**Kick-off: pet camera robot with treat dispenser and charging dock**

A pet-supplies chain wants a small wheeled camera robot, under its own label, for people who leave a cat or dog at home. They drive it from a phone, watch and talk to the pet, and give it treats. The chain renegotiates our price every year and charges us for returns, so every piece must earn its place. It is a middle-priced product, at 50,000 a year.

**Needs**
- Without its dock, at most 220 mm long, 190 wide and 135 high, so that it passes under sofas. Docked, at most 250 mm long.
- Robot, dispenser and dock together under 1.2 kg.
- 1 m/s on hard floors. Ramps of 12 degrees. Door thresholds of 12 mm.
- Pets lean on it: 30 N from above, anywhere.
- Carries 120 g of dry treats up to 10 mm across and drops them in portions.
- The dispenser comes off, and its food space opens for wiping, without tools. A second attachment will later take its place.
- A view of at least 120 degrees, by day and in the dark. Two-way sound.
- The pet can call its owner with a paw, at under 5 N.
- Two hours of running. It finds its dock by itself and charges fully within three hours, camera on.
- Hair must not stop it for good; owners clear it by hand.

**Fits with**
- A 5 V, 2 A adapter with a USB-C plug (10 W).
- Home Wi-Fi at 2.4 and 5 GHz.
- A microSD card, 15 x 11 x 1 mm.
- IEC 62133-2 for the battery, and food-contact rules for whatever treats touch.

**Shop**
We assemble and test in house. We mould plastics, and have regular suppliers for die casting, machining, sheet metal, stamping, springs, extrusion, rubber, foam, printing, circuit boards, motors and packaging.

## Design

## What the floor and the pet demand

Robot and dispenser weigh about 0.89 kg. With 120 g of treats, 1.0 kg rolls.

- Ramp of 12°: 1.0 × 9.81 × sin 12° = 2.0 N. On two driven wheels of 37.5 mm radius that is 0.038 N m each.
- Threshold of 12 mm: the edge meets such a wheel 47° from its lowest point, a lever of 27 mm. If two thirds of the weight rests on the wheels, each needs 3.3 N × 27 mm = 0.09 N m.
- A pet leaning over one wheel: 30 N plus at most 5 N of weight, so up to 35 N. Over the tail, the rear support takes about 40 N.

## Where camera, treats and wheels go

Stacking the camera over the dispenser would be shortest. But the dispenser fills 34 to 97 mm above the floor and the head needs 68 mm more, which makes 165 mm against the limit of 135. So the head stands in front and the dispenser behind it, between and behind the wheels.

| Question | Chosen | Rejected, and why |
|---|---|---|
| Driving | Two 75 mm wheels and a caster | Four 50 mm wheels: two more motors, tyres that scrub in turns, and a 12 mm edge met at 59° |
| Aiming | Fixed head; the robot turns | Pan and tilt: two more motors, and cables across moving joints |
| Portions | Rotor with pockets | Trapdoor: the portion depends on how the treats happen to run |
| Holding the dispenser | Two side sliders | Quarter turn: its hollow front wraps the head, so it cannot turn |
| Charging | Sprung contacts | Coils: dearer, and lossy on a 10 W supply |

## Wheels that climb, and a tail that follows

Each wheel has a brushed 25:1 gear motor. Stall torque is 7 mN m × 25 × 0.75 = 0.13 N m, and the rating is 0.05 N m, so the ramp is covered steadily, and the threshold's 0.09 N m for a moment. At 382 rpm a 75 mm tyre runs at 1.5 m/s.

The gearbox bushes should not carry a leaning pet alone, so a 684 ball bearing stands beside the wheel. At the start of the shaft's flat, 35 N × 15 mm over a section modulus of 5.2 mm³ gives about 100 MPa, easy for steel.

The caster swivels in two more 684 bearings and trails by 6 mm. Its 26 mm roller snaps out downward with its 3 mm pin, so hair can be cut away.

## Treats that must not jam

The rotor has four pockets 18.8 mm across and 12.3 deep. A quarter turn brings one over the outlet, which is 19.5 mm square. Silicone fingers wipe surplus treats off and yield to one that sticks up.

Dragging 1.2 N of treats at a friction of 0.5 and a radius of 25 mm takes 0.015 N m. The worm motor is rated at 0.1 and peaks at 0.25 N m, or 10 N on a caught treat. It can turn back to free one.

Lid, hood and rotor lift off by hand. The bowl has no screw inside it, and the shaft rises through an O-ring and a 4 mm collar.

Each slider moves 6.6 mm to free a hook. If someone lifts the robot by its dispenser, each hook carries about 3 N on a stem that is 6 x 2.8 mm at its root, under 2 MPa.

## A button for a paw

The whole top of the head moves 1.3 mm. Two springs of 0.32 N/mm, squeezed by 4.0 mm at the end, push back with 2.6 N. Four collar screws near the rim make an off-centre press tip the cap and still move the switch by 0.4 mm; it makes at 0.3. That leaves 0.1 mm for tolerances, so the fit of cap and plunger has to be worked out.

## Power, and finding the dock

One protected 18650 cell holds 3.35 Ah × 3.6 V = 12 Wh, which allows 6 W on average for two hours. Electronics take about 1.7 W of that.

Two coded infrared beams guide the robot home. Its belly pads are 13 mm wide and the dock's bands 4 mm, so they still meet in full when the robot stands 4.5 mm off to either side.

Four spring pins feed the dispenser. One carries an identity signal, so another attachment can use the same seat. A safety switch keeps the contacts dead when the seat is empty.

One harness joins head and drive board. Plugged leads run along the floor to speaker, pads and rear boards, and above the drive board to motors and cell. None crosses a moving joint.

## What each piece is made of

At 50,000 a year, moulds and strip tools pay, so shape goes into tools rather than into extra pieces.

| Pieces | Material | Process, and what it asks |
|---|---|---|
| Chassis, upper body, head cap | PC-ABS | Moulded; walls about 1.6 to 1.8 mm, drafted |
| Cell cover | PC-ABS V0 | Moulded; flame-retardant beside the cell |
| Hubs, wheel caps, clamps, head frame, button carrier, module base, hood, lid and grip, dock body, bottom and baffle | ABS | Moulded; snaps formed by slides or through-cores |
| Visor, rear cover, tail window, lens ring, range window, module wall, dock front | PC | Moulded |
| Hopper | Copolyester | Moulded; wider screw bosses |
| Rotor, lock sliders and knobs, caster fork and shroud | Acetal | Moulded; slides without oil |
| Roller core and tread | PA6, TPU | Moulded, then overmoulded |
| Tyres | TPE | Moulded in segments, stretched onto keyed hubs |
| Card cover, range boot, brush, lid seal | Silicone | Pressed |
| Light pipe | Acrylic | Moulded |
| Charging pads, dock bands, detents, heat spreader | Brass, phosphor bronze, stainless steel, aluminium | Stamped from strip |
| Caster post; button springs | Steel; stainless steel | Cold headed; coiled |
| Pads, gaskets, diffusers | EPDM, foam, PET | Die-cut |
| Nine boards | FR4 | Etched and reflowed |

Motors, cell, camera, speaker, range sensor, microphone, bearings, switches and screws are bought.

## Building it and opening it again

1. Fit pads, bearings and caster to the chassis, then motors under their clamps, boards, cell, sliders and speaker.
2. Build the head on its frame and fix it to the upper body; add rear cover, visor and button.
3. Plug in the harness, close the shells with six screws from below, and snap in the lock knobs.
4. Fit wheels and caps. Build dispenser and dock separately.

Wheel caps prise off to reach the wheel screws. The cell is reached by parting the shells, but the lock knobs must come out first. Their barbs hold squarely, so that job may need new knobs.

## Check against the brief

The model that follows has none of the changes still asked for here. All hold up its release, the drop sensors first.

- **Size:** met, 192 x 171.3 x 120 mm of 220 x 190 x 135; 225.5 of 250 mm long when docked.
- **Mass:** met, 1,026 of 1,200 g with dock.
- **Speed:** met. The motors give 1.5 m/s at 3.7 V and about 1.2 m/s on a nearly empty cell at 3.0 V; the controller holds the robot to 1 m/s, so that it can stop for an edge.
- **Ramp:** met on torque, 0.038 of 0.05 N m; grip to be tested.
- **Threshold:** to be tested, and it needs a run-up. From rest the wheels would need a friction of 1.08. At 0.5 m/s the robot carries enough energy to rise 13 mm. The caster's shroud then meets the edge as a ramp of about 36°, and its roller takes the last 7.3 mm at 64° from its lowest point. How much speed must be left for that has to be worked out.
- **30 N from above:** missed at the edges. On the rim of the dispenser it acts up to 48 mm outside the line from wheel to caster when that trails, and up to 54 mm when it has swivelled, while 10 N of weight sits at most 60 mm inside it, so the robot tips at least until its belly touches the floor. A push on the front edge of the head, 41 mm ahead of the axle, tips it forward in the same way. After reversing, the roller stands 31 mm inside the dispenser's rear rim, and a push there tips it backward: 30 N × 31 mm against 10 N × about 65 mm. The shaft holds; shells to be tested. Skids reaching out past the belly's rim must keep it from going over, as the push moves outward while it leans. Their reach and height have to be worked out against thresholds, dock and the 190 mm of width; whether it may rock onto them is for the chain to say.
- **120 g of treats:** missed for light kibble. About 0.12 litre lies behind the brush, so 120 g fits only at 1 g/cm³; at half that density, about 60 g. The hopper must grow by 0.12 litre: over its 86 cm² behind the brush that is 14 mm of height, and a pet then pushes higher up. Lid, hood and brush must rise with it without making the brush's fingers too soft, which has to be worked out.
- **Treat size and portions:** 10 mm fits the pockets; sticky treats may still jam, so to be tested.
- **Cleaning without tools:** met: two sliders free the dispenser, and lid, hood and rotor come out by hand.
- **View:** met by day, with a 135° lens. In the dark, a plain infrared-cut filter would block the light of the infrared lamps, so the lens has a dual-band filter that also passes their 850 nm. Each light board carries two lamps, 4 mm to either side of the middle of a 12 mm opening and 5.6 mm behind its front edge. 10 mm across over 5.6 mm ahead is 61° outward on each side, only 1° more than a view of 120° asks, so the lamps' beam and height must be settled with their tolerances. Picture, by day and in the dark, and sound to be tested.
- **Paw force:** 2.6 N plus the switch; to be tested.
- **Two hours:** to be tested against the 6 W budget.
- **Three-hour charge:** missed with the camera on. The cell then gets 1.2 A: 2.8 h plus the final taper, about 3.3 h. It needs more than 3.35 Ah / 2.5 h = 1.34 A, which leaves nothing for a taper of over half an hour. So leads and contacts from adapter to charger must lose less voltage; how much less has to be worked out, and the charge timed.
- **Hair:** missed at the wheels. The roller clears by hand, but hair wound on a hub's nave, in the 2 mm between wheel and body, is reached only by undoing a thread-locked screw. The wheels need a fastening that owners can open by hand. The wheel bearings have no seal, only a hub nave in a close hole; to be tested.
- **Finding the dock:** to be tested.
- **Second attachment:** seat, locks and identity signal are there; to be tested with it.
- **Adapter:** missed with a straight plug, which is too long for the bay under the dock; a right-angle one fits. The socket must face out of the dock's side, as behind it only 24.5 mm of the 250 are left. Its place there, its hold and its lead have to be worked out.
- **Wi-Fi, card:** the card fits; a two-band antenna is there, its reach to be tested.
- **Battery and food rules:** to be tested.
- **Cost:** not costed; pieces, tools and assembly still have to be, at 50,000 a year, before release.

One more trade-off: hard braking could lift the tail with an empty hopper, so stops are ramped below 5 m/s², which would take 0.29 m from the 1.7 m/s that a full cell gives. And nothing looks down for stairs: the range sensor faces forward. A falling robot can hurt someone, so nose and tail need drop sensors that stop it. From so low they would see an edge 0.29 m away only at a glancing angle, so the controller holds the robot to 1 m/s, which takes at least 0.1 m to stop. In reverse, where the caster runs close to the tail, it allows 0.3 m/s, which takes at least 9 mm, so thresholds are taken nose first. Both limits are to be tested. The nose ends 54 mm ahead of the axle, so its sensors must still see an edge at least 46 mm farther on; where they sit for that, and where those at the tail sit, has to be worked out.

design.py (build123d, millimetres) builds the pieces and their assembly, and ends with product, the parts list, where each made piece names the folder of its shop programs. Its other words: bodies: what moves as one, the first standing still; joins: how the copies of a body hold; joints: a tree, each at 0 in the pose drawn; after: joints that move first; holds_by: the pair that keeps a setting, or hand, or load; loose: taken away before the rest moves; stops: copies that meet at the end of a range; followers: pushed along until they touch; rolls: how it runs on the floor; springs: their two ends; cables: drawn only; order: each copy with the way it comes from, and how far; show: about six seconds of the product at work; comes_out: pulls right out; along: threaded on before the wire is fixed; bends: pressed aside as the other moves; yearly: how many are made in a year; spec: the ratings, loads, sizes and flows of such a product; drives: what moves each axis; tools: tool points with their payload. Part 1 of 4:

FILE: design.py
"""Pet camera robot with treat dispenser, standing on its charging dock. +x is toward the tail, -y the robot's left."""

import math
from functools import cache

from build123d import *


# ---------------------------------------------------------------- mouldings and screws
WALL, THIN, RIB, DRAFT = 1.8, 1.6, 1.3, 0.6
SCREW_D, SCREW_L, PILOT_D, PILOT_L, CLEAR_D, BOSS_D = 2.2, 6.5, 1.7, 6, 2.5, 4.5  # thread-forming screws
LONG_L, LONG_PILOT = 9.5, 8.3  # the longer screws of joints that carry load
FOOD_PILOT_D, FOOD_BOSS_D = 1.85, 5.5  # the wider pilots and bosses of the hopper
WELL_D, WELL_OUT = 4.9, 7.7  # a screw head's well, and the hollow post round it
SNUG_PLAY, FREE_PLAY, FREE_D = 0.2, 0.9, 3  # a boss's room in a socket that locates and in one that doesn't, and the latter's screw hole
CORNER_R, ROOT_R = 0.9, 0.6  # inside corners between walls, and at the roots of bosses and saddles
SHUT_DRAFT, GATE_ROOM = 3, 0.55  # faces along which steel shuts on steel, and the room for a gate's vestige
BOARD_T, SOLDER_X, SOLDER_D = 1.2, 1.8, 1.2  # boards, and the solder hole in a contact's tail

# ---------------------------------------------------------------- outer form
AXLE_Z, BELLY_Z, SEAM_Z, DECK_Z = 37.5, 19.3, 24.5, 45.3
FLOOR_Z, BELLY_INSET, LIP_Z = BELLY_Z + WALL, 3.5, SEAM_Z + 2
DRUM_X, DRUM_R, DRUM_LEAN = 53.5, 84, 2.8
BROW_Z = 108  # the head's half outline at the seam and at the brow, from the nose round to the back
NOSE_LOW = [(-54.5, 0), (-52.4, 22), (-46, 42), (-33, 59), (-15, 66.5), (1, 60), (10, 42), (14.5, 21), (16, 0)]
NOSE_HIGH = [(-41, 0), (-39.3, 20), (-34.3, 38), (-25, 53), (-12, 59.3), (0.8, 54.5), (9.3, 40), (13.6, 21), (15, 0)]
BROW_ARC = [(-30, BROW_Z), (20, 116)]  # the top edge is level in front, and rises to the back
RIDGE_AT, RIDGE_R, RIDGE_SLOPE, RIDGE_BLEND = (1.2, 36.8), 44.5, 43.5, 4
ARCH_X, ARCH_R, ARCH_Y = 0.5, 40, 56.2
CROWN_X, CROWN_Z, CROWN_ALONG, CROWN_ACROSS = 20, 120.1, 200, 380
TAIL_HALF, TAIL_Z, TAIL_T = 60, 33.7, 1.4
DECK_BEVEL = 1.1  # on both sides of the seam between body and module
RECEIVER_Y, TAIL_EYE = 9, (8.5, 20)  # each homing receiver sees its own side only, through its own opening
GRILLE_FIRST, GRILLE_STEP, GRILLE_COLUMNS, GRILLE_OPEN = 51, 1.76, 15, 10  # degrees from the tail
GRILLE_Z, GRILLE_PITCH, GRILLE_ROWS, GRILLE_D = 27.4, 1.9, 8, 1

# ---------------------------------------------------------------- wheels and drive
TYRE_R, TYRE_W, TYRE_Y, TYRE_CROWN, TREADS, TREAD_DEPTH, GROOVE_FLANK = 37.5, 24, 58, 1.6, 20, 1.1, 36
GROOVE = [(0.4, 2.3, 2.9, 0), (3.2, 2.1, 3.1, 0.1), (6, 0.3, 3.8, 0.4), (9, -0.8, 3.6, 0.9), (11, -0.8, 3.6, 1.7), (12.6, -0.8, 3.6, 3)]  # height, offset, width, drop of the crown
TYRE_STRETCH = 0.6  # the tyre is 2% smaller than its hub
HUB_R, HUB_KEYS, HUB_SPOKES, CAP_R, CAP_CROWN, CAP_MARKS, CAP_TURN = 31, 6, 8, 32.4, 27.65, 4, 13
CAP_CATCH, CAP_ARM, CAP_ARM_X = 12.3, HUB_R - 2.3, (16, 21)  # height, radius and place of the cap's four snap arms
GEARBOX_D, MOTOR_FLATS, SHAFT_D, SHAFT_FLAT = 20, 15, 4, 3.5  # 20 mm gear motor with a 4 mm D-shaft
ENCODER_Y, MOTOR_Y, GEARBOX_Y, FACE_Y, FLAT_Y, SHAFT_END = 1.5, 7, 32, 49, 55, 65
BEARING_D, BEARING_W, RACE_D, BEARING_Y, HUB_HOLE = 9, 4, 5.6, 50.4, 7.8  # 684 ball bearing
CLAMP_X, CLAMP_Y, CLAMP_ROOF, CLAMP_EAR, EAR_T = 15, 41, 10.8, 2.6, 1.8
CLAMP_SCREWS = [(x, y) for x in (-CLAMP_X, CLAMP_X) for y in (CLAMP_Y, BEARING_Y)]  # at the gearbox and at the wheel bearing
CLAMP_HALF, CLAMP_ENDS = GEARBOX_D / 2 + 0.3, (GEARBOX_Y - 7, BEARING_Y + BEARING_W - 0.2)
MOTOR_PAD, CELL_PAD, THERMAL_PAD = (12, 14, 1, 1), (14, 64, 2.5, 2), (10, 10, 1.5, 1)  # length, width, thickness, corner
CELL_D, CELL_L, CELL_Z, CELL_EAR_Y, CELL_EAR_Z, CRADLE_Y = 18.6, 67.5, 60.9, 42, 58, 31.5  # protected 18650 cell

# ---------------------------------------------------------------- caster
CASTER_X, TRAIL, ROLLER_R, ROLLER_W, CORE_D, AXLE_D, AXLE_L = 109, 6, 13, 23, 10.4, 3, 28
SHROUD_Z, SHROUD_R, FORK_Z, FORK_R, FORK_SEAT = 7.3, 15.3, 17.2, 23.9, (0.6, 19.8)
CASTER_WELL_R, CASTER_ROOF, SWIVEL_Z, POST_Z, AXLE_THROAT = 22, 29.8, (32.5, 37.5), 27.6, 2.6  # two bearings carry the swivel
CLIP_Z = SWIVEL_Z[1] + BEARING_W + 0.1
POST_D, POST_L, POST_HEAD, CLIP_D, CLIP_T = 3.98, 15.5, (5.6, 1.1), 3.2, 0.6

# ---------------------------------------------------------------- inside the body
SHELL_SCREWS = [(-30, 45.5, 50), (62, 61, 35), (116, 35, 35)]  # x, y and the height at which the shells meet
DRIVE_Z, DRIVE_SCREWS = 26.3, [(-43.5, 20), (-17.5, 32)]
DRIVE_EDGE = [(-13.5, 36), (-41, 36), (-48, 20)]
POWER_AT, RESET_AT, CARD_AT, CARD_SIZE = (-37.5, -22), (-30, -13), (-30, 13), (17, 17)
PAD_X, PAD_Y, PAD_W, PAD_T, PAD_R, PAD_Z, PAD_SCREW_X = 107, 46, 13, 0.4, 0.5, 27.3, 96
PAD_LEGS, PAD_BENDS, PAD_TAIL, PAD_MIDDLE, PAD_PROUD = [10, 6.8, 11, 2], [-90, 90, 90], 6.5, PAD_X - 0.6, 0.2
CONTACT_Z, CONTACT_SCREWS, CONTACT_SIZE = 28.4, [(53, 48.5), (65, 48.5)], (48.5, 80, 9, 52.5)
PINS_AT, PINS, PIN_PITCH, SAFETY_AT, SAFETY_TRAVEL = (59, 14), 4, 2.54, (59, 32), 1
PIN_NETS, PIN_PLACES = "VMOD DATA ID GND", [(PINS_AT[0] + (k - (PINS - 1) / 2) * PIN_PITCH, PINS_AT[1]) for k in range(PINS)]
TAIL_BOARD_Z, TAIL_SCREW = 34, (121.5, 24.5)
SPEAKER_WAY, SPEAKER_R, SPEAKER_Z, SPEAKER_SIZE, GASKET_T, GASKET_W = -59, 78.3, 35.6, (25, 15, 7), 3, 3

# ---------------------------------------------------------------- module locks: u along the wall, v outward
LOCK_WAY, LOCK_Z, LOCK_TRAVEL, KNOB_D, KNOB_V = 86, 33.5, 6.6, 5.6, 84
SLIDER_V, SLIDER_T, SLIDER_H, SLIDER_ENDS = 78, 1.6, 9, (-13.2, 7)
KNOB_BACK, KNOB_LEGS, KNOB_BARB, RAIL_HALF, FORK_U = 3.3, 3, 0.4, 14.5, 5.5  # the knob's head and snap legs, and the slider's guides
BOLT_V, BOLT_U, BOLT_T, HOOK_W, HOOK_V = 73.5, (-1.2, 4.8), 2.4, 6, (69.7, 73, 76)
TOE_Z, TOE_T = LOCK_Z - BOLT_T / 2 - 0.2, 2.4  # the hook's toe, under the bolt
DETENT_W, DETENT_T, DETENT_R, DETENT_Z, DETENT_LEGS, DETENT_BENDS = 1.5, 0.3, 1.2, 28.4, [9.5, 1.3, 1.3, 9.5], [40, -80, 40]
DETENT_SPAN, NOTCH_DEPTH = 22, 1.1  # the spring lies free on two ledges, presses into its notch, and lets go at about 4 N

# ---------------------------------------------------------------- head
LENS_Z, RING_D, RING_TUBE, GLASS_D, GLASS_T = 74.5, 18.3, 16.6, 14.5, 0.7
RANGE_Z, RANGE_SIZE, MIC_Z, ICON_Y, ICON_Z, FACE_FLARE = 57, (9, 5), 97.5, 29, 91, 11
FACE_LEAN = math.degrees(math.atan((NOSE_HIGH[0][0] - NOSE_LOW[0][0]) / (BROW_Z - SEAM_Z)))
VISOR_LAND = 0.6  # the visor's foot ends in a land, not in a feather edge
SPLIT_X, SPLIT_LEAN, LEDGE_Z, LEDGE_INSET = 0, SHUT_DRAFT, 104, 5
HATCH = [(-6, 38), (-37, 38), (-43, 24), (-46.5, 10)]
FRAME_X, FRAME_HALF, FRAME_Z, FRAME_EAR, FRAME_EAR_Z = -30.4, 37, (52, 101.5), (-23, 41.3), 78
STAND_OFF, CAMERA_SCREW_Y, LIGHT_SCREWS_Z, NIGHT_Z = 5, 11.5, (68.5, 81), 74.75
NIGHT_WINDOW, DIFFUSER = (12, 7.4), (13, 15.2, 0.5, 1)
HEART, RING_ICON = [(0, -7), (6, 0), (6, 4.2), (3.8, 7), (1.8, 7), (0, 4.6)], (11.5, 6)
VIDEO_OFF, VIDEO_SIZE, VIDEO_Z, VIDEO_SCREW_Y = 11, (60, 44), 79, 18
VIDEO_SCREWS = [(VIDEO_SCREW_Y, VIDEO_Z + step) for step in (-18, 0, 18)]
SPREADER_W, SPREADER_T, SPREADER_TAIL, SPREADER_LEGS, SPREADER_BENDS = 14, 0.6, 3.5, [7.2, 2.2, 22.95, 2.2, 7.2], [45, -45, -45, 45]
LENS_X, SENSOR_X, SENSOR_SIZE, MIC_D = -44.9, -45.5, (13, 7, 3), 5.4
MIC_L, MIC_SEAT, MIC_GRIP = 6, 5, 2.5  # the microphone's boot and its socket in the frame, which presses it on the visor round the pinhole
SENSOR_EYES, BOOT_PRESS = (4, 2.8), 0.25  # pitch and size of the openings for emitter and receiver
CARRIER_POSTS, CARRIER_FOOT_Z = [(2, 28), (-11, 49)], 83.5  # the inner pair locates the carrier
BUTTON_X, BUTTON_Y, BUTTON_TRAVEL, BUTTON_FOOT_Z, BUTTON_SEAT_Z = -11, 37, 1.3, 99.5, 112.4
RETAINERS = [(-24, 38), (4.5, 17)]  # pressed anywhere at its rim, the cap tips about the far ones and moves the switch 0.4 or more
CALL_Z, CALL_SCREW_Y, SWITCH_H, SWITCH_TRAVEL, PLUNGER_Z = 108, 9, 3.5, 1.5, 114.3
SPRING_D, SPRING_WIRE, SPRING_FREE, SPRING_COILS = 7, 0.45, 9.5, 4
SEAL_D, SEAL_BORE, SEAL_T, SEAL_BACK, SEAL_GAP = 21.4, 15.2, 3, 4.3, 2.1  # the foam is squeezed to its gap all round
SOC_SIZE, ANTENNA_SIZE, ANTENNA_AT = (9, 9, 0.9), (7, 30, 0.3), (-3.5, 0)
CARRIER_HOLE = (BUTTON_X - 14, 0)  # for the call button's lead
CARRIER_TOP = LEDGE_Z + THIN
SPRING_L = BUTTON_SEAT_Z - CARRIER_TOP

# ---------------------------------------------------------------- treat module
RIM_Z, FRONT_X, FRONT_R, MODULE_GAP = 96.5, 16.8, 130, 0.4
MODULE_WALL, LID_T, HOPPER_T, BASE_T, BASE_INSET, DOCK_WALL = 2.8, 2.6, 2.2, 2.4, 1.9, 2.4
MOUTH_R, SHELF_Z, SHELF_R = 78.9, 88, 76.3
LID_Z, LID_DISH_Z, LID_EDGE_Z, LID_TABS, LID_SLOT_Y, LID_SLOT_Z = 97, 95.2, 91.6, (11, 40, 109), 27, 92.2
LID_RIM_R, LID_RIM_INSET = MOUTH_R - 3.2, WALL + 3.2
FINGER_X, FINGER_R, GRIP_R, GRIP_Z, GRIP_LIP = 126, 19, 14, 93, 3.5
VENT_X, VENT_D = 119, 1.2  # lets the air by as the sealed lid goes on and off
LATCH_WAY, LATCH_W, LATCH_T, LATCH_BARB, LATCH_RAMP = 74.5, 8, 1, 0.55, 30  # two snap arms hold the lid with about 10 N
BOWL_R, BOWL_INSET, PLUG_GAP, PLUG_Z = 68.2, WALL + 0.5 + HOPPER_T, 4, 86  # the hopper's mouth, and the lid's plug in it
PLUG_R, PLUG_INSET = BOWL_R - PLUG_GAP, BOWL_INSET + PLUG_GAP
SEAL_Z, FIN_Z, FIN_T, FIN_PRESS, SEAL_LUG, LID_FOOT_Y = PLUG_Z + 0.8, 88.3, 0.6, 0.35, 7.5, 13  # the lid's seal and front feet
CUP_X, CUP_R, CUP_Z, SEAT_PLAY = 59, 41, 34, 0.5
FEET, FOOT_D, FOOT_Z = [(29.5, 18.5), (88, 24)], 3.4, 27.4  # taken off, the module stands on these, with its spring pins 1.2 clear
CHAMBER_R, CHAMBER_Z, FUNNEL_Z, FUNNEL_SLOPE = 36.8, 49, 64.2, 35
COLLAR_D, COLLAR_H, O_RING, O_RING_SEAT = 9, 4, 1.5, (6.4, 1.9)  # the feed shaft rises through an O-ring and a collar
ROTOR_R, ROTOR_Z, POCKETS, POCKET_D, POCKET_R = 36.2, (51.5, 63.8), 4, 19, 25  # passes treats of 12 mm
ROTOR_T, POCKET_BEVEL, ROTOR_CONE = 2, 1.2, (9, 6)
OUTLET_X, OUTLET_W, CHUTE_W = CUP_X - POCKET_R, 19.5, 21.8
CUP_SCREWS, HOOK_SCREW = [(59, -31, 41), (84, 19, 41), (35, 20, 41)], (58, 65, 72.5)  # x, y and the height at which base and hopper meet
MODULE_BOARD_Z, MODULE_BOARD_SCREWS, GATE_AT = 41, [(46.5, 26), (73, 26)], (CUP_X, POCKET_R)
HOOD_PIN, HOOD_PIN_D, HOOD_Z, HOOD_HALF, HOOD_TOP = (30, 38), 3.4, 83.4, 45, LID_DISH_Z - LID_T - 0.2
BRUSH_X, BRUSH_T, BRUSH_TIP, BRUSH_FINGERS = 48, 2.4, 1.4, 15  # a pocket has all but passed the brush before it opens to the outlet
FEED_BOX, FEED_SHAFT_D, FEED_SHAFT_FLAT, FEED_SHAFT_L = (-7, 11, 12), 4, 3.5, 18  # worm gear motor with a 4 mm D-shaft

# ---------------------------------------------------------------- dock
DOCK_FRONT, DOCK_BACK, DOCK_HALF, DOCK_H, BACK_T = 85.5, 171, 65, 84.6, 2.8
BASE_Z, BASE_CREASE, BASE_BEVEL, BASE_TOE, BASE_FOOT, TOE_FOOT = 16.5, 10, 35, 13, 0.5, 3.5
SLOT_X, SLOT_R, SLOT_MOUTH = 110, 21.5, 25.5
TOWER = [(139, 0), (142.3, 27), (148.6, 45.5), (156, 56.5), (163, 62.3), (170, 64.6)]
TOWER_SLOPE, TOWER_CORNER, BEACON_Z, BEACON_SIZE, LAMP_X, LAMP_SIZE = 18, 8, 40, (62, 16), 146, (1.4, 10)
NOTCH_X, CHANNEL_W, CHANNEL_X, CHANNEL_Z = 159.3, 4, 152.7, 5
CHANNEL_RISE = (NOTCH_X - CHANNEL_X) / (DOCK_HALF - 1)
SOLE_T, SOLE_AT, SOLE_SIZE, SOLE_R = 1, (121, 44), (60, 28), 5
DOCK_SCREWS, DOCK_SCREW_Z, BAFFLE_SCREW, DOCK_HOOKS = [(97, 36), (141, 53)], 4.8, (147.5, 14), (0.13, 0.35, 0.65, 0.87)
DOCK_BOARD_X, DOCK_BOARD_Z, DOCK_BOARD_SIZE, LAMP_LED_Z = 164.2, 28, (40, 44), 60
SOCKET_Z, TONGUE_HALF, PLUG_BAY = 12.4, 7, (152, 165.2, 34)  # the lead's right-angle USB-C plug lies in an open bay, facing either side
SOCKET_X = DOCK_BOARD_X - BOARD_T - 1.6
BEAM_Y, BEAM_MASK_X, BEAM_MASK_HALF = 3, 142.4, 3.6  # the two homing lamps, and the mask whose edges let their beams overlap by only 3 degrees a side
BAND_W, BAND_T, BAND_R, BAND_Z, BAND_SCREW_X = 4, 0.2, 1.5, 7.4, 95
BAND_LEGS, BAND_BENDS, BAND_TAIL, BAND_FREE = [5.6, 8.3, 5.8, 5.5], [74, -62, -82], 3.3, 10  # rooted toward the robot, whose belly rides up its ramp and presses it down by 1.8, with 0.5 N
BAND_EYE, BAND_SOLDER_Y, DOCK_LEADS = (5.6, -3, 6), 4.3, (158, -42)  # a band's screw eye, and where the bands' leads rise into the tower


# ================================================================ features
def tan(degrees):
    return math.tan(math.radians(degrees))


def both(*points):
    """Each point and its twin on the other side."""
    return [(p[0], side * p[1], *p[2:]) for p in points for side in (-1, 1)]


def box(x0, x1, y0, y1, z0, z1):
    return Solid.make_box(x1 - x0, y1 - y0, z1 - z0, Plane((x0, y0, z0)))


def rod(d, z0, z1):
    return Solid.make_cylinder(d / 2, z1 - z0, Plane((0, 0, z0)))


def cross_rod(d, y0, y1, z=0):
    return Solid.make_cylinder(d / 2, y1 - y0, Plane((0, y0, z), z_dir=(0, 1, 0)))


def turned(*profile):
    """An (r, z) profile turned about z; a third figure is that corner's radius."""
    face = Face(Wire.make_polygon([(r, 0, z) for r, z, *_ in profile]))
    for r, z, radius in (p for p in profile if len(p) == 3):
        face = face.fillet_2d(radius, [face.vertices().sort_by_distance((r, 0, z))[0]])
    return Solid.revolve(face, 360, Axis.Z)


def post(d, root, tip, draft=DRAFT):
    """A drafted boss or core pin, d across at its tip."""
    return turned((0, root), (d / 2 + abs(tip - root) * tan(draft), root), (d / 2, tip), (0, tip))


def floor_post(d, tip):
    """A drafted boss on the chassis's floor, rounded into it."""
    root = d / 2 + (tip - FLOOR_Z) * tan(DRAFT)
    return turned((0, FLOOR_Z - 0.5), (root + ROOT_R + 0.1, FLOOR_Z - 0.5), (root + ROOT_R + 0.1, FLOOR_Z), (root, FLOOR_Z, ROOT_R), (d / 2, tip), (0, tip))


def pilot(mouth, way, depth=PILOT_L, d=PILOT_D):
    """A hole with a lead-in, running up (1) or down (-1) from its mouth; a screw's pilot is drafted, a seat is not."""
    taper = tan(0.7) if d < SCREW_D else 0
    return turned((0, mouth), (d / 2 + 0.3, mouth), (d / 2 + 2.5 * taper, mouth + way * 0.4), (d / 2 - (depth - 2.9) * taper, mouth + way * depth), (0, mouth + way * depth))


def drafted(face, root, tip, draft=DRAFT):
    """A face on XY, extruded from root to tip and narrowing on the way."""
    face = face if face.normal_at().Z > 0 else -face
    solid = Solid.extrude_taper(face, (0, 0, abs(tip - root)), draft) if draft else Solid.extrude(face, (0, 0, abs(tip - root)))
    return Pos(0, 0, root) * (solid if tip > root else solid.mirror(Plane.XY))


def outline(points, r=0):
    face = Face(Wire.make_polygon(points))
    return face.fillet_2d(r, face.vertices()) if r else face


def rounded(x0, x1, y0, y1, r=0):
    return outline([(x0, y0), (x1, y0), (x1, y1), (x0, y1)], r)


def block(x0, x1, y0, y1, root, tip, r=0, draft=DRAFT):
    """A drafted rib, pad or pocket with these sizes at its tip."""
    grow = abs(tip - root) * tan(draft)
    return drafted(rounded(x0 - grow, x1 + grow, y0 - grow, y1 + grow, r and r + grow), root, tip, draft)


def square(w, root, tip, r=4):
    return block(-w / 2, w / 2, -w / 2, w / 2, root, tip, r)


def slot(length, width):
    with BuildSketch() as shape:
        SlotOverall(length, width)
    return shape.face()


def flared_slot(length, width, z0, z1, angle):
    """An oblong with these sizes at z = 0, that widens upward."""
    return Solid.make_loft([Pos(0, 0, z) * slot(length + 2 * z * tan(angle), width + 2 * z * tan(angle)).outer_wire() for z in (z0, z1)], ruled=True)


def pair(*solids):
    """Features of the right side, and their mirror images."""
    return [*solids, *(s.mirror(Plane.XZ) for s in solids)]


def screw_well(floor, seat, top, boss=BOSS_D):
    """The hollow of a post that a screw enters from below: the head's well, the hole, and the socket for the other piece's boss."""
    return [post(WELL_D, floor - 0.1, seat), rod(CLEAR_D, seat - 1, top + 0.5),
            turned((0, top), ((boss + SNUG_PLAY) / 2, top), ((boss + SNUG_PLAY) / 2, top + 0.6), (boss / 2 + 0.4, top + 1.01), (0, top + 1.01))]


def screw_wells(places, floor, boss=BOSS_D):
    """The hollows of a wide pattern of posts: the first socket is snug, the second a slot that points at the first, and the others leave their bosses free."""
    (x0, y0, z0), (x1, y1, z1), *others = places
    slack, snug, free = FREE_PLAY - SNUG_PLAY, boss + SNUG_PLAY, boss / 2 + FREE_PLAY / 2
    socket = Solid.make_loft([Pos(0, 0, z1 + z) * slot(d + slack, d).outer_wire() for z, d in ((0, snug), (0.6, snug), (1.01, snug + 0.6))], ruled=True)
    hollows = [*(Pos(x0, y0) * s for s in screw_well(floor, z0 - WALL, z0, boss)), Pos(x1, y1) * Rot(0, 0, math.degrees(math.atan2(y1 - y0, x1 - x0))) * socket]
    hollows += [Pos(x, y, z) * turned((0, 0), (free, 0), (free, 0.6), (free + 0.2, 1.01), (0, 1.01)) for x, y, z in others]
    return hollows + [Pos(x, y) * s for x, y, z in places[1:] for s in (post(WELL_D, floor - 0.1, z - WALL), rod(FREE_D, z - WALL - 1, z + 0.5))]


def edges_at(shape, z):
    """The level edges at a height."""
    return shape.edges().filter_by(lambda e: all(abs((e @ t).Z - z) < 0.001 for t in (0, 0.3, 0.6)))


def edges_between(solid, one, other):
    """The edges that lie on the skins of two solids."""
    skins = one.shell(), other.shell()
    return solid.edges().filter_by(lambda e: all(skin.distance_to(e @ t) < 0.01 for skin in skins for t in (0.2, 0.7)))


def blend(solid, one, other, r=CORNER_R):
    """A solid with the edges rounded in which the skins of two others meet."""
    return solid.solid().fillet(r, edges_between(solid, one, other))


def blended(solid, z, r=CORNER_R):
    """A solid with its edges at a height rounded."""
    return solid.fillet(r, edges_at(solid, z))


def prism(side, y0, y1):
    """An (x, z) outline, drawn along y."""
    return Solid.extrude(Face(Wire.make_polygon([(x, y0, z) for x, z in side])), (0, y1 - y0, 0))


def gusset(root_half, tip_half, root, tip, t=RIB):
    """A drafted rib along x that narrows toward its tip."""
    return prism([(-root_half, root), (root_half, root), (tip_half, tip), (-tip_half, tip)], -t, t) & block(-root_half, root_half, -t / 2, t / 2, root, tip)


def strip_side(legs, bends, t, r):
    """The side view of a bent strip that starts along +x; a positive bend folds up."""
    at, heading, under, over = Vector(0, 0, 0), 0, [], []
    for leg, bend in zip(legs, [*bends, 0]):
        along, up = Vector(1, 0, 0).rotate(Axis.Y, -heading), Vector(0, 0, 1).rotate(Axis.Y, -heading)
        under.append(Edge.make_line(at, at + along * leg))
        over.append(Edge.make_line(at + up * t, at + up * t + along * leg))
        at += along * leg
        if bend:
            hinge = Axis(at + up * (r + t if bend > 0 else -r), (0, 1, 0))
            for edges, start in ((under, at), (over, at + up * t)):
                edges.append(Edge.make_three_point_arc(*(hinge.position + (start - hinge.position).rotate(Axis.Y, -bend * k) for k in (0, 0.5, 1))))
            at, heading = under[-1] @ 1, heading + bend
    return Face(Wire([*under, *over, Edge.make_line(under[0] @ 0, over[0] @ 0), Edge.make_line(under[-1] @ 1, over[-1] @ 1)]))


# ================================================================ the skin
def drum(inset, z0, z1):
    """The leaning round wall that the tail and the module share."""
    r0, r1 = (DRUM_R - (z - SEAM_Z) * tan(DRUM_LEAN) - inset for z in (z0, z1))
    return Solid.make_cone(r0, r1, z1 - z0, Plane((DRUM_X, 0, z0), x_dir=(-1, 0, 0), z_dir=(0, 0, 1)))


def nose_points(inset, z):
    """The outline of apron and head at a height, from the back round the right side."""
    t = (z - SEAM_Z) / (BROW_Z - SEAM_Z)
    half = [Vector(low) * (1 - t) + Vector(high) * t for low, high in zip(NOSE_LOW, NOSE_HIGH)]
    ring = half[::-1] + [Vector(p.X, -p.Y) for p in half[1:-1]]
    curve = Edge.make_spline(ring, periodic=True, parameters=list(range(len(ring) + 1)))
    return [p + curve.tangent_at(p).rotate(Axis.Z, 90) * inset for p in ring]


def nose_wire(inset, z, height=None):
    ring = [p + Vector(0, 0, z if height is None else height) for p in nose_points(inset, z)]
    return Wire([Edge.make_spline(ring, periodic=True, parameters=list(range(len(ring) + 1)))])


def nose(inset, z0, z1):
    return Solid.make_loft([nose_wire(inset, z0), nose_wire(inset, z1)], ruled=True)


@cache
def ridge(inset):
    """All that lies under the side line of the white body: visor edge, wheel arch and deck."""
    touch = Vector(RIDGE_AT) + Vector(0, RIDGE_R - inset).rotate(Axis.Z, RIDGE_SLOPE)
    start = touch + Vector(-60, 0).rotate(Axis.Z, RIDGE_SLOPE)
    with BuildPart() as part:
        with BuildSketch(Plane.XZ) as side:
            with Locations(RIDGE_AT):
                Circle(RIDGE_R - inset)
            Polygon(start, (start.X, -30), (200, -30), (200, DECK_Z - inset), (0, DECK_Z - inset), touch, align=None)
            fillet([v for v in side.vertices() if abs(v.Y - DECK_Z + inset) < 0.01 and v.X < DRUM_X], RIDGE_BLEND + inset)
        extrude(amount=130, both=True)
    return part.solid()


@cache
def brow(lift):
    """All that lies under the head's top edge."""
    with BuildPart() as part:
        with BuildSketch(Plane.XZ):
            with BuildLine():
                edge = TangentArc(*[(x, z + lift) for x, z in BROW_ARC], tangent=(1, 0))
                Polyline(edge @ 1, (60, (edge @ 1).Y), (60, 0), (-90, 0), (-90, (edge @ 0).Y), edge @ 0)
            make_face()
        extrude(amount=110, both=True)
    return part.solid()


def crown(inset):
    """All that lies under the cap's dome."""
    spindle = Axis((0, 0, CROWN_Z - CROWN_ACROSS), (1, 0, 0))
    arc = [(x, 0, CROWN_Z - CROWN_ALONG + math.sqrt((CROWN_ALONG - inset) ** 2 - (x - CROWN_X) ** 2)) for x in (-55, -10, 35)]
    side = Wire([Edge.make_three_point_arc(*arc), *Wire.make_polygon([arc[2], (35, 0, 80), (-55, 0, 80), arc[0]], close=False).edges()])
    return Solid.revolve(Face(side).rotate(spindle, -12), 24, spindle)


def side_line(lift, inset):
    """The edges of the body's side line on the round wall, from inside the head over one arch and round the deck to the other."""
    def on_wall(p, side):
        return Vector(p.X, side * math.sqrt((wall_r(p.Y) - inset) ** 2 - (p.X - DRUM_X) ** 2), p.Y)

    foot = math.degrees(math.asin((DECK_Z + RIDGE_BLEND - RIDGE_AT[1]) / (RIDGE_R + RIDGE_BLEND)))
    hollow = Vector(RIDGE_AT) + Vector(RIDGE_R + RIDGE_BLEND, 0).rotate(Axis.Z, foot)
    arch = [Vector(RIDGE_AT) + Vector(RIDGE_R + lift, 0).rotate(Axis.Z, 105 + (foot - 105) * k / 12) for k in range(13)]
    blend = [hollow + Vector(lift - RIDGE_BLEND, 0).rotate(Axis.Z, foot + (90 - foot) * k / 6) for k in range(7)]
    deck = Edge.make_three_point_arc(on_wall(blend[-1], 1), (DRUM_X + wall_r(DECK_Z + lift) - inset, 0, DECK_Z + lift), on_wall(blend[-1], -1))
    return [*(Edge.make_spline([on_wall(p, side) for p in row], parameters=list(range(len(row)))) for row in (arch, blend) for side in (1, -1)), deck]


@cache
def seam_groove():
    """The V that bevels both body and module along their seam."""
    middle = MODULE_GAP / 2
    deep = DECK_BEVEL + middle
    rails = [side_line(middle, deep), *(side_line(middle + side * (deep + 0.8), -0.8) for side in (-1, 1))]
    flanks = [Face.make_surface_from_curves(*edges) for k in range(3) for edges in zip(rails[k - 1], rails[k])]
    return Solid(Shell([*flanks, *(outline([rail[end] @ 0 for rail in rails]) for end in (0, 1))])).fix()


def hull(inset, z0):
    """The white upper body as one solid."""
    with BuildPart() as part:
        add([drum(inset, z0, 90) if inset else drum(0, z0, 90) - seam_groove(), nose(inset, z0, 90)])
        add(ridge(inset), mode=Mode.INTERSECT)
    return part.solid()


def wheel_room():
    """What the right wheel takes out of the upper body."""
    with BuildPart() as part:
        with Locations((ARCH_X, 0)):
            add([cross_rod(2 * ARCH_R, 50, 125, AXLE_Z), block(-ARCH_R, ARCH_R, 50, 125, 0, AXLE_Z, draft=1)])
        add(block(-60, 60, ARCH_Y + (90 - AXLE_Z) * tan(DRAFT), 130, 0, 90), mode=Mode.INTERSECT)
    return part.solid()


def tail_patch(inset, play=0):
    """The tail strip's patch of the round wall, from the outside in to this depth."""
    with BuildPart() as part:
        with BuildSketch(Plane.YZ.offset(DRUM_X + 40)) as end:
            half, low = TAIL_HALF - play, TAIL_Z + play
            Polygon((-half, low), (half, low), (half + 0.5, low + 20), (-half - 0.5, low + 20), align=None)
            fillet(end.vertices().group_by(Axis.Y)[0], 3)
        extrude(amount=60)
        add(drum(inset, 20, 60), mode=Mode.SUBTRACT)
    return part.solid()


def module_form(r, inset, root, tip, x=DRUM_X):
    """The module's round plan with its hollow front: radius r at the root, drafted toward the tip."""
    lean = abs(tip - root) * tan(DRAFT)
    with BuildPart() as part:
        add(Pos(x, 0) * Rot(0, 0, 180) * post(2 * (r - lean), root, tip))
        add(Pos(FRONT_X - FRONT_R, 0) * Rot(0, 0, 180) * post(2 * (FRONT_R + inset), tip, root), mode=Mode.SUBTRACT)
    return part.solid()


def gate_flat(r, z):
    """At the tail, the flat that keeps a gate's vestige clear of the module's wall, whose inner radius is r at the height z."""
    return Plane((DRUM_X + r - GATE_ROOM, 0, z), z_dir=(-1, 0, -tan(DRAFT)))


def module_front(inset):
    """What the head takes out of the module's wall."""
    return Pos(FRONT_X - FRONT_R, 0) * Rot(0, 0, 180) * post(2 * (FRONT_R + inset), RIM_Z + 5, SHELF_Z - 18)


def on_face(z):
    """A place on the middle of the visor: z points out of it."""
    x = NOSE_LOW[0][0] + (z - SEAM_Z) * tan(FACE_LEAN)
    return Location(Plane((x, 0, z), x_dir=(0, -1, 0), z_dir=(-1, 0, tan(FACE_LEAN))))


def on_drum(degrees, r=0, z=0):
    """A place on the round wall: z points out of it, y up."""
    out = Vector(1, 0).rotate(Axis.Z, degrees)
    return Location(Plane(Vector(DRUM_X, 0, z) + out * r, x_dir=out.rotate(Axis.Z, 90), z_dir=out))


def wall_r(z):
    return DRUM_R - (z - SEAM_Z) * tan(DRUM_LEAN)


LOCK = Pos(DRUM_X, 0) * Rot(0, 0, LOCK_WAY - 90)  # the right lock: x is u, y is v
LEFT_LOCK = Pos(DRUM_X, 0) * Rot(0, 0, 90 - LOCK_WAY)
FRAME = Location(Plane((FRAME_X, 0, 0), x_dir=(0, 1, 0), z_dir=(1, 0, 0)))  # the head frame: y is up, z toward the tail
BRUSH = Location(Plane((BRUSH_X, 0, 0), x_dir=(0, 1, 0), z_dir=(1, 0, 0)))
SENSOR = FRAME * Pos(0, RANGE_Z, SENSOR_X - FRAME_X)
SPEAKER = on_drum(SPEAKER_WAY, SPEAKER_R, SPEAKER_Z) * Rot(-DRUM_LEAN, 0, 0)


# ================================================================ body
def make_chassis():
    """The belly tray, with the lower halves of the wheel wells, motor saddles, caster well and treat chute."""
    well_back = ARCH_X + ARCH_R
    with BuildPart() as room:
        add(Solid.make_loft([nose_wire(5, SEAM_Z, FLOOR_Z), nose_wire(3.1, LIP_Z)], ruled=True))
        with Locations((DRUM_X, 0)):
            add(turned((0, FLOOR_Z), (DRUM_R - 5, FLOOR_Z), (wall_r(LIP_Z) - 3.1, LIP_Z), (0, LIP_Z)))
        add(box(-70, 150, -95, 95, LIP_Z, 60))
        add(pair(block(-80, well_back + WALL, BEARING_Y + BEARING_W + 0.2, 100, BELLY_Z, AXLE_Z + 1)), mode=Mode.SUBTRACT)
        fillet(edges_at(room.part, FLOOR_Z), CORNER_R)
    with BuildPart() as part:
        add(Solid.make_loft([nose_wire(BELLY_INSET, SEAM_Z, BELLY_Z), nose_wire(0.03, SEAM_Z, SEAM_Z - 1), nose_wire(0, SEAM_Z)], ruled=True))
        with Locations((DRUM_X, 0)):
            add(turned((0, BELLY_Z), (DRUM_R - BELLY_INSET, BELLY_Z), (DRUM_R - 0.03, SEAM_Z - 1), (DRUM_R, SEAM_Z), (0, SEAM_Z)))
        add([nose(WALL + 0.2, SEAM_Z, AXLE_Z), drum(WALL + 0.2, SEAM_Z, AXLE_Z)])
        add(room.part, mode=Mode.SUBTRACT)
        add(pair(*(block(-70, well_back, ARCH_Y + 0.1, 100, z, SEAM_Z) for z in (BELLY_Z - 1, AXLE_Z + 1))), mode=Mode.SUBTRACT)
        # saddles of motor, gearbox and wheel bearing
        saddles = [block(-11.6, 11.6, y, y + RIB, FLOOR_Z, AXLE_Z) for y in (GEARBOX_Y - RIB - 0.2, GEARBOX_Y + 3, FACE_Y - 4)]
        saddles += [block(-7, 7, FACE_Y + 0.2, BEARING_Y - 0.2, FLOOR_Z, AXLE_Z), block(-7, 7, BEARING_Y + 2.1, BEARING_Y + 5, FLOOR_Z, AXLE_Z)]
        add(pair(*saddles))
        fillet(edges_at(part.part, FLOOR_Z).filter_by(lambda e: abs(e.center().X) < CLAMP_X and MOTOR_Y < abs(e.center().Y) < BEARING_Y + 1), ROOT_R)
        add(pair(cross_rod(GEARBOX_D + 0.1, GEARBOX_Y + 1, FACE_Y - 1, AXLE_Z), cross_rod(HUB_HOLE, FACE_Y - 1, ARCH_Y + 1, AXLE_Z),
                 cross_rod(BEARING_D, BEARING_Y + 1, BEARING_Y + BEARING_W, AXLE_Z),
                 block(-MOTOR_FLATS / 2 - 0.05, MOTOR_FLATS / 2 + 0.05, GEARBOX_Y - 3, GEARBOX_Y + 1, AXLE_Z + 1, AXLE_Z - GEARBOX_D / 2 - 0.1)), mode=Mode.SUBTRACT)
        # caster well and bearing boss, chute, lock rails, speaker holder
        inner, outer, low = SLIDER_V - 1.4, SLIDER_V + KNOB_BACK - 0.25, LOCK_Z - KNOB_LEGS / 2 - KNOB_BARB - 0.3
        fences = [block(-RAIL_HALF + 0.5, -FORK_U - 1.5, inner + 0.1, SLIDER_V + 0.5, low, LOCK_Z + 3), block(-10, -FORK_U - 1.5, SLIDER_V + 1, outer, low, LOCK_Z + 3)]  # keep the slider upright while the shells close
        rail = block(-RAIL_HALF, RAIL_HALF, inner, outer, FLOOR_Z, low).fuse(*fences) & Rot(0, 0, 180) * turned(
            (0, FLOOR_Z), (DRUM_R - 4.2, FLOOR_Z), (DRUM_R - WALL - 0.4, SEAM_Z), (wall_r(AXLE_Z) - WALL - 0.4, AXLE_Z), (0, AXLE_Z))
        w, h, deep = SPEAKER_SIZE
        cradle = Pos(DRUM_X, 0) * Rot(0, 0, SPEAKER_WAY)
        holder = [block(SPEAKER_R - deep - 3, SPEAKER_R - 1.5, y - RIB / 2, y + RIB / 2, FLOOR_Z, SPEAKER_Z + 5) for y in (-w / 3, w / 3)]
        holder += [block(SPEAKER_R - deep, SPEAKER_R - 1.5, y - RIB / 2, y + RIB / 2, FLOOR_Z, SPEAKER_Z) for y in (-w / 2 - 1, w / 2 + 1)]
        well_r, well_top = CASTER_WELL_R + WALL, CASTER_ROOF + THIN
        well = turned((0, BELLY_Z + 1), (well_r + 1.5, BELLY_Z + 1), (well_r + 1.5, FLOOR_Z), (well_r + 0.11, FLOOR_Z, CORNER_R), (well_r, well_top, CORNER_R + THIN), (0, well_top))
        add([Pos(CASTER_X, 0) * well, Pos(CASTER_X, 0) * post(BEARING_D + 3.4, CASTER_ROOF, SWIVEL_Z[1] + BEARING_W),
             Pos(OUTLET_X, 0) * square(CHUTE_W + 4.2, FLOOR_Z, CUP_Z - SEAT_PLAY - WALL - 0.1, 6.6), *pair(LOCK * rail.solid()), *(cradle * s for s in holder)])
        fillet(edges_at(part.part, FLOOR_Z).filter_by(lambda e: (e.center() - Vector(OUTLET_X, 0, FLOOR_Z)).length < CHUTE_W - 3), CORNER_R)
        groove = [block(-RAIL_HALF - 1, RAIL_HALF + 1, SLIDER_V - 0.15, SLIDER_V + SLIDER_T + 0.15, AXLE_Z, LOCK_Z - SLIDER_H / 2 - 0.15),
                  block(-DETENT_SPAN / 2 - 1.4, DETENT_SPAN / 2 + 1.4, SLIDER_V - 0.1, SLIDER_V + SLIDER_T + 0.1, LOCK_Z, DETENT_Z),
                  block(-DETENT_SPAN / 2, DETENT_SPAN / 2, SLIDER_V, SLIDER_V + SLIDER_T, LOCK_Z - 4, FLOOR_Z + 3)]
        add([*pair(*(LOCK * s for s in groove)), SPEAKER * box(-w / 2 - 0.1, w / 2 + 0.1, -h / 2, h, -deep, 1), Pos(OUTLET_X, 0) * square(CHUTE_W + 0.8, BELLY_Z - 1, CUP_Z, 5)], mode=Mode.SUBTRACT)
        with Locations((CASTER_X, 0)):
            seat, (lower, upper) = BEARING_D / 2 - 0.02, SWIVEL_Z
            add(turned((0, BELLY_Z), (CASTER_WELL_R + 0.2, BELLY_Z), (CASTER_WELL_R, CASTER_ROOF, CORNER_R), (seat + 0.6, CASTER_ROOF), (seat + 0.15, CASTER_ROOF + 0.6), (seat + 0.1, lower - 0.3),
                       (seat, lower), (seat, lower + BEARING_W), (seat - 0.9, lower + BEARING_W), (seat - 0.9, upper), (seat, upper), (seat, upper + BEARING_W - 0.4),
                       (seat + 0.5, CLIP_Z), (0, CLIP_Z)), mode=Mode.SUBTRACT)
        # screw bosses and posts
        bosses = [*both(*((*p, AXLE_Z) for p in CLAMP_SCREWS), (PAD_SCREW_X, PAD_Y, PAD_Z), (*TAIL_SCREW, TAIL_BOARD_Z), *((*p, DRIVE_Z) for p in DRIVE_SCREWS)),
                  *((*p, CONTACT_Z) for p in CONTACT_SCREWS)]
        add([*(Pos(x, y) * floor_post(BOSS_D, z) for x, y, z in bosses), *(Pos(x, y) * floor_post(WELL_OUT, z + 1) for x, y, z in both(*SHELL_SCREWS)),
             *(Pos(x, y) * block(-7, 7, -RIB / 2, RIB / 2, FLOOR_Z, CONTACT_Z) for x, y in (PINS_AT, SAFETY_AT))])
        add([*(Pos(x, y) * pilot(z, -1, max(z - FLOOR_Z, min(PILOT_L + 2, z - BELLY_Z)) - 1) for x, y, z in bosses),
             *(Pos(x, y) * s for x, y, z in both(*SHELL_SCREWS) for s in screw_well(BELLY_Z, z - WALL, z))], mode=Mode.SUBTRACT)
        # openings in the belly
        with BuildSketch(Plane.XY.offset(BELLY_Z)):
            with Locations(POWER_AT):
                RectangleRounded(7, 13, 2)
            with Locations(RESET_AT):
                Circle(0.8)
            with Locations(CARD_AT):
                RectangleRounded(*CARD_SIZE, 2)
        extrude(amount=WALL + 0.5, mode=Mode.SUBTRACT)
        with Locations(*both((PAD_MIDDLE, PAD_Y))):
            add(block(-6.6, 6.6, -PAD_W / 2 - 0.15, PAD_W / 2 + 0.15, SEAM_Z - 1.5, BELLY_Z), mode=Mode.SUBTRACT)
    return part.part


def grille_holes(side):
    """The speaker grille: open over the speaker, which is on the left, and dimples elsewhere."""
    way = Vector(0, side)
    for column in range(GRILLE_COLUMNS):
        for z in (GRILLE_Z + row * GRILLE_PITCH for row in range(GRILLE_ROWS)):
            mouth = on_drum(side * (GRILLE_FIRST + column * GRILLE_STEP), wall_r(z), z).position
            deep = WALL + 2.2 if side < 0 and column < GRILLE_OPEN else 0.8
            yield Solid.make_cylinder(GRILLE_D / 2, deep + 1, Plane(mouth + way, z_dir=-way))


def knob_window():
    """The right lock's oblong window, running outward."""
    inner = KNOB_V - 3.4
    return LOCK * Location(Plane((0, inner, LOCK_Z), x_dir=(1, 0, 0), z_dir=(0, 1, 0))) * flared_slot(LOCK_TRAVEL + KNOB_D, KNOB_D + 0.2, 0, 6, 5)


def tail_eyes():
    """The two openings behind the tail window."""
    inner = DRUM_X + DRUM_R - 9
    return pair(Location(Plane.YZ) * block(*TAIL_EYE, TAIL_Z + 1.3, DECK_Z - 3, inner + 40, inner, 1.5))


def lock_guide():
    """Over the right slider: a rib that bears on its top edge, and two forks with a lead-in."""
    top, middle, half = LOCK_Z + SLIDER_H / 2 + 0.15, SLIDER_V + SLIDER_T / 2, SLIDER_T / 2 + 0.15
    side = [(-half - 0.6, top - 2.4), (-half, top - 1.3), (0.02 - half, top), (half - 0.02, top), (half, top - 1.3), (half + 0.6, top - 2.4)]
    gap = Rot(0, 0, 90) * prism([(middle + v, z) for v, z in side], -RAIL_HALF, RAIL_HALF)
    forks = [block(u - RIB / 2, u + RIB / 2, SLIDER_V - 1.3, 90, 50, top - 2.3) - gap for u in (-FORK_U, FORK_U)]
    return [LOCK * s for s in (*forks, block(-9, 9, middle - 0.55, middle + 0.55, 50, top))]


def body_room():
    """The hollow under deck, arches and apron, round the module's well and the walls of the wheel wells; its corners are rounded."""
    roof, well_back, well_z = ridge(WALL), ARCH_X + ARCH_R, CUP_Z - SEAT_PLAY - WALL
    skirt = drum(WALL, SEAM_Z - 1, 90)
    well = blended(Pos(CUP_X, 0) * post(2 * (CUP_R + SEAT_PLAY + THIN), 90, well_z), well_z, CORNER_R + THIN)
    wall = block(-160, 220, ARCH_Y - 1.5, ARCH_Y, 90, AXLE_Z)
    span = box(-60, well_back + 1, ARCH_Y - 4, ARCH_Y + 3, AXLE_Z, 90)
    beside = (roof & box(-70, 60, ARCH_Y - 8, ARCH_Y + 8, AXLE_Z, 90)) - wall
    with BuildPart() as room:
        add([blend(skirt & roof, skirt, roof), nose(WALL, SEAM_Z - 1, 90) & roof])
        add(well, mode=Mode.SUBTRACT)
        fillet(edges_between(room.part, well, roof), CORNER_R)
        add(pair(span.cut(*(blend(s, wall, roof) for s in beside.solids())).solid(), block(well_back, well_back + 1.5, ARCH_Y - 1.5, 95, 90, AXLE_Z),
                 block(well_back + 1, well_back + 4, ARCH_Y - 1.4, 95, 90, DECK_Z + 1)), mode=Mode.SUBTRACT)
    return room.solid()

def make_upper_body():
    """Apron, wheel arches and deck, with the well that takes the module."""
    seat_z = CUP_Z - SEAT_PLAY
    with BuildPart() as room:
        add(body_room())
        solid = [*pair(*lock_guide()), tail_patch(TAIL_T + THIN + 2 * CORNER_R, -WALL) - blended(drum(TAIL_T + THIN, SEAM_Z, DECK_Z - WALL), DECK_Z - WALL),
                  SPEAKER * Pos(0, 0, GASKET_T - 0.95) * Rot(90, 0, 0) * block(-SPEAKER_SIZE[0] / 2 - 1, SPEAKER_SIZE[0] / 2 + 1, 0.1, 6, -15, SPEAKER_SIZE[1] / 2 + 0.5)]
        solid += [Pos(x, y) * post(BOSS_D, 90, z) for x, y, z in both(*SHELL_SCREWS, (*FRAME_EAR, FRAME_EAR_Z - PILOT_L - 1.5))]
        solid += [Pos(x, y) * post(FOOT_D + 4.2, seat_z, FOOT_Z - 1.9) for x, y in both(*FEET)]
        add(solid, mode=Mode.SUBTRACT)
    with BuildPart() as part:
        add(hull(0, SEAM_Z))
        add(room.part, mode=Mode.SUBTRACT)
        add([*pair(wheel_room(), cross_rod(HUB_HOLE, ARCH_Y - 3, ARCH_Y + 1, AXLE_Z)), tail_patch(TAIL_T + 0.1),
             blended(Pos(CUP_X, 0) * post(2 * (CUP_R + SEAT_PLAY), 90, seat_z), seat_z), *(Pos(x, y) * post(FOOT_D + 1.2, seat_z + 1, FOOT_Z - 0.4, 2) for x, y in both(*FEET))], mode=Mode.SUBTRACT)
        add(block(DRUM_X, DRUM_X + wall_r(TAIL_Z) - 0.5, -2.5, 2.5, TAIL_Z + 1, TAIL_Z + 0.1 - GATE_ROOM) - drum(TAIL_T + 0.1, 20, 60), mode=Mode.SUBTRACT)  # for the tail window's gate
        # what carries and locates the head
        pegs = [nose_points(WALL + 1.3, z)[k] for k, z in ((2, 83), (3, 84), (5, 75))]
        add([*(Pos(x, y) * post(BOSS_D, FRAME_EAR_Z - 6, FRAME_EAR_Z) for x, y in both(FRAME_EAR)),
             *(Pos(x, y) * post(WELL_OUT, CARRIER_FOOT_Z - 7, CARRIER_FOOT_Z + 1) - ridge(WALL / 2) for x, y in both(*CARRIER_POSTS)),
             *pair(*((Pos(p.X, p.Y) * post(2.2, z - 8, z) - ridge(WALL / 2)).solid() for p, z in zip(pegs, (83, 84, 75))))])
        add([*(Pos(x, y) * pilot(z, 1, LONG_PILOT + 7 * (z > DECK_Z)) for x, y, z in both(*SHELL_SCREWS)), *(Pos(x, y) * pilot(FRAME_EAR_Z, -1) for x, y in both(FRAME_EAR)),
             *screw_wells([(x, y, CARRIER_FOOT_Z) for x, y in both(*CARRIER_POSTS)], CARRIER_FOOT_Z - 12)], mode=Mode.SUBTRACT)
        with Locations(*both((PAD_MIDDLE, PAD_Y))):  # ribs that back the charging pads
            foot = BELLY_Z - PAD_PROUD + PAD_T + 0.1
            add([block(-4.5, 4.5, -0.5, 0.5, DECK_Z - 1, foot), *(block(x - 0.5, x + 0.5, -3.5, 3.5, DECK_Z - 1, foot) for x in (-2.8, 2.8))])
        # openings: head, outlet, module contacts, lock hooks, tail receivers, lock knobs
        add([drafted(outline([*HATCH, *((x, -y) for x, y in HATCH[::-1])], 2), 46, 85, 0), Pos(OUTLET_X, 0) * square(CHUTE_W + 0.7, seat_z - 3, seat_z + 1, 5),
             Pos(*PINS_AT) * block(-7.8, 7.8, -3.6, 3.6, seat_z + 1, seat_z - 3, 1), Pos(*SAFETY_AT) * block(-3.6, 3.6, -3.6, 3.6, seat_z + 1, seat_z - 3, 1),
             *pair(LOCK * block(-HOOK_W / 2 - 0.6, HOOK_W / 2 + 0.6, HOOK_V[0] - 0.7, HOOK_V[2] + 0.5, DECK_Z + 1, DECK_Z - 3, 0.6), knob_window()), *tail_eyes()], mode=Mode.SUBTRACT)
        add([*grille_holes(-1), *grille_holes(1)], mode=Mode.SUBTRACT)
    return part.part


def make_tail_window():
    with BuildPart() as part:
        add(tail_patch(TAIL_T, 0.1))
        add(drum(0, TAIL_Z, DECK_Z), mode=Mode.INTERSECT)
        add(seam_groove(), mode=Mode.SUBTRACT)
    return part.part


def make_card_cover():
    """A silicone plug in the belly, under the memory card's hinged holder."""
    w, h = CARD_SIZE
    with BuildPart() as part:
        with BuildSketch():
            RectangleRounded(w + 3, h + 3, 3)
        extrude(amount=-0.8)
        with BuildSketch():
            RectangleRounded(w + 0.2, h + 0.2, 2.1)
        extrude(amount=WALL)
        with BuildSketch(Plane.XY.offset(WALL)):
            RectangleRounded(w + 1, h + 1, 2.5)
        extrude(amount=1.4)
        chamfer(part.edges().group_by(Axis.Z)[-1], 0.9)
        add(block(-w / 2 + 1.5, w / 2 - 1.5, -h / 2 + 1.5, h / 2 - 1.5, WALL + 1.4, 0.4, 1), mode=Mode.SUBTRACT)
    return part.part


def make_charging_pad():
    with BuildPart() as part:
        extrude(Pos(0, -PAD_W / 2) * strip_side(PAD_LEGS, PAD_BENDS, PAD_T, PAD_R), PAD_W, dir=(0, 1, 0))
        add([Pos(PAD_TAIL, 0) * rod(CLEAR_D, -1, 1), Pos(SOLDER_X, 0) * rod(SOLDER_D, -1, 1)], mode=Mode.SUBTRACT)
    return part.part


def make_lock_slider():
    """One piece for both sides: x along the wall, z outward from the plate's inner face."""
    with BuildPart() as part:
        with BuildSketch():
            add(rounded(*SLIDER_ENDS, -SLIDER_H / 2, SLIDER_H / 2, 0.8))
            for turn in (0, 180):  # detent notches for locked and open
                with Locations(*(Pos(u, 0) * Rot(turn, 0, 0) for u in (0, -LOCK_TRAVEL))):
                    Polygon((0, NOTCH_DEPTH - SLIDER_H / 2), *((side * (NOTCH_DEPTH + 0.3) / tan(DETENT_BENDS[0]), -SLIDER_H / 2 - 0.3) for side in (-1, 1)), align=None, mode=Mode.SUBTRACT)
            with Locations((-LOCK_TRAVEL / 2, 0)):
                Rectangle(KNOB_LEGS + 0.1, KNOB_LEGS + 0.1, mode=Mode.SUBTRACT)
        extrude(amount=SLIDER_T)
        (tip, heel), half = BOLT_U, BOLT_T / 2
        bolt = [(tip, 0.6 - half), (tip + 1.4, -half), (heel, -half), (heel, half), (tip + 1.4, half), (tip, half - 0.6)]
        add(drafted(outline(bolt), 0, BOLT_V - SLIDER_V))
    return part.part


def make_lock_knob():
    """Snaps into the slider through the window, once the shells are closed."""
    half, neck = KNOB_LEGS / 2, SLIDER_T + 0.05
    side = [(0.6, KNOB_BACK), (0.65, -1.3), (half - 0.25, -1.3), (half + KNOB_BARB, -0.35), (half + KNOB_BARB, -0.05), (half, -0.05), (half, KNOB_BACK)]
    with BuildPart() as leg:
        add([block(-half + 0.03, half - 0.03, -3, 3, KNOB_BACK, -1.3), block(-half - 0.6, half + 0.6, -3, 3, KNOB_BACK, neck)])
        add(Rot(0, 0, 90) * prism(side, -3, 3), mode=Mode.INTERSECT)
    with BuildPart() as part:
        add(post(KNOB_D - 0.1, KNOB_BACK, KNOB_V - SLIDER_V))
        fillet(part.edges().group_by(Axis.Z)[-1], 0.8)
        add(pair(leg.solid()))
    return part.part


def make_detent_spring():
    with BuildPart() as part:
        extrude(Pos(0, -DETENT_W / 2) * strip_side(DETENT_LEGS, DETENT_BENDS, DETENT_T, DETENT_R), DETENT_W, dir=(0, 1, 0))
    return part.part


def make_speaker_gasket():
    w, h, _ = SPEAKER_SIZE
    with BuildPart() as part:
        with BuildSketch():
            RectangleRounded(w, h, GASKET_W)
            RectangleRounded(w - 2 * GASKET_W, h - 2 * GASKET_W, GASKET_W / 2, mode=Mode.SUBTRACT)
        extrude(amount=GASKET_T)
    return part.part


# ================================================================ drive
def clamp_mouth(out=0):
    """The tunnel's leaning open end."""
    return Plane((0, CLAMP_ENDS[0] - out, 0), z_dir=(0, 1, -tan(SHUT_DRAFT)))


def clamp_hollows():
    """The tunnel for the gearbox, and the bearing's seat."""
    near, far = CLAMP_ENDS
    return [blended(block(-CLAMP_HALF, CLAMP_HALF, near - 2, far - 2.6, -1, CLAMP_ROOF, CORNER_R + 0.1), CLAMP_ROOF), cross_rod(BEARING_D, BEARING_Y, far + 1)]


def make_motor_clamp():
    """A bridge over the right gearbox that also caps the wheel bearing and cradles the cell."""
    half, (near, far), roof, ear_z = CLAMP_HALF, CLAMP_ENDS, CLAMP_ROOF + WALL, CELL_EAR_Z - AXLE_Z
    with BuildPart() as cradle:
        add(Pos(0, CRADLE_Y) * block(-half - 1.3, half + 1.3, -RIB / 2, RIB / 2, roof, ear_z - 0.5))
        add([cross_rod(CELL_D + 0.2, 0, far, CELL_Z - AXLE_Z), block(-CELL_PAD[0] / 2 - 0.3, CELL_PAD[0] / 2 + 0.3, 0, far, ear_z, roof - 1)], mode=Mode.SUBTRACT)
    with BuildPart() as part:
        add([block(-half - THIN, half + THIN, near, far - 0.15, 0, roof, 1.5), block(-CLAMP_X - 3.5, CLAMP_X + 3.5, CLAMP_Y - 4, far - 0.6, 0, CLAMP_EAR, 2), *cradle.solids()])
        add(Pos(0, (CLAMP_Y + BEARING_Y) / 2) * gusset(CLAMP_X + 3.3, half + 1, CLAMP_EAR, CLAMP_ROOF))
        add(clamp_hollows(), mode=Mode.SUBTRACT)
        split(bisect_by=clamp_mouth())
        with Locations((0, CELL_EAR_Y)):
            add([post(BOSS_D, CLAMP_ROOF + 1, ear_z), gusset(half + 1, 2.6, roof, ear_z - 0.5), Rot(0, 0, 90) * gusset(6.5, 2.6, roof, ear_z - 0.5)])
            add(pilot(ear_z, -1, 7.5), mode=Mode.SUBTRACT)
        with Locations(*CLAMP_SCREWS):
            add(rod(CLEAR_D, -1, 3), mode=Mode.SUBTRACT)
    return part.part


def sheet_pad(length, width, t, r):
    with BuildPart() as part:
        with BuildSketch():
            RectangleRounded(length, width, r)
        extrude(amount=t)
    return part.part


def make_motor_pad():
    return sheet_pad(*MOTOR_PAD)


def make_cell_pad():
    return sheet_pad(*CELL_PAD)


def cell_tunnel(wall):
    """The cell's room, grown by a wall."""
    r, half, rise = CELL_D / 2 + 0.15 + wall, CELL_L / 2 + 0.6 + wall, CELL_Z - 0.15 - CELL_EAR_Z
    with BuildPart() as part:
        add([cross_rod(2 * r, -half - 2, half + 2, rise), block(-r, r, -half - 2, half + 2, -1, rise, draft=2)])
        add(block(-20, 20, -half, half, 0, rise + r + 1), mode=Mode.INTERSECT)
    return part.solid()


def cell_notch():
    """Where the cell's lead leaves."""
    return block(-14, -6, -30, -24, -1, 5, draft=SHUT_DRAFT)
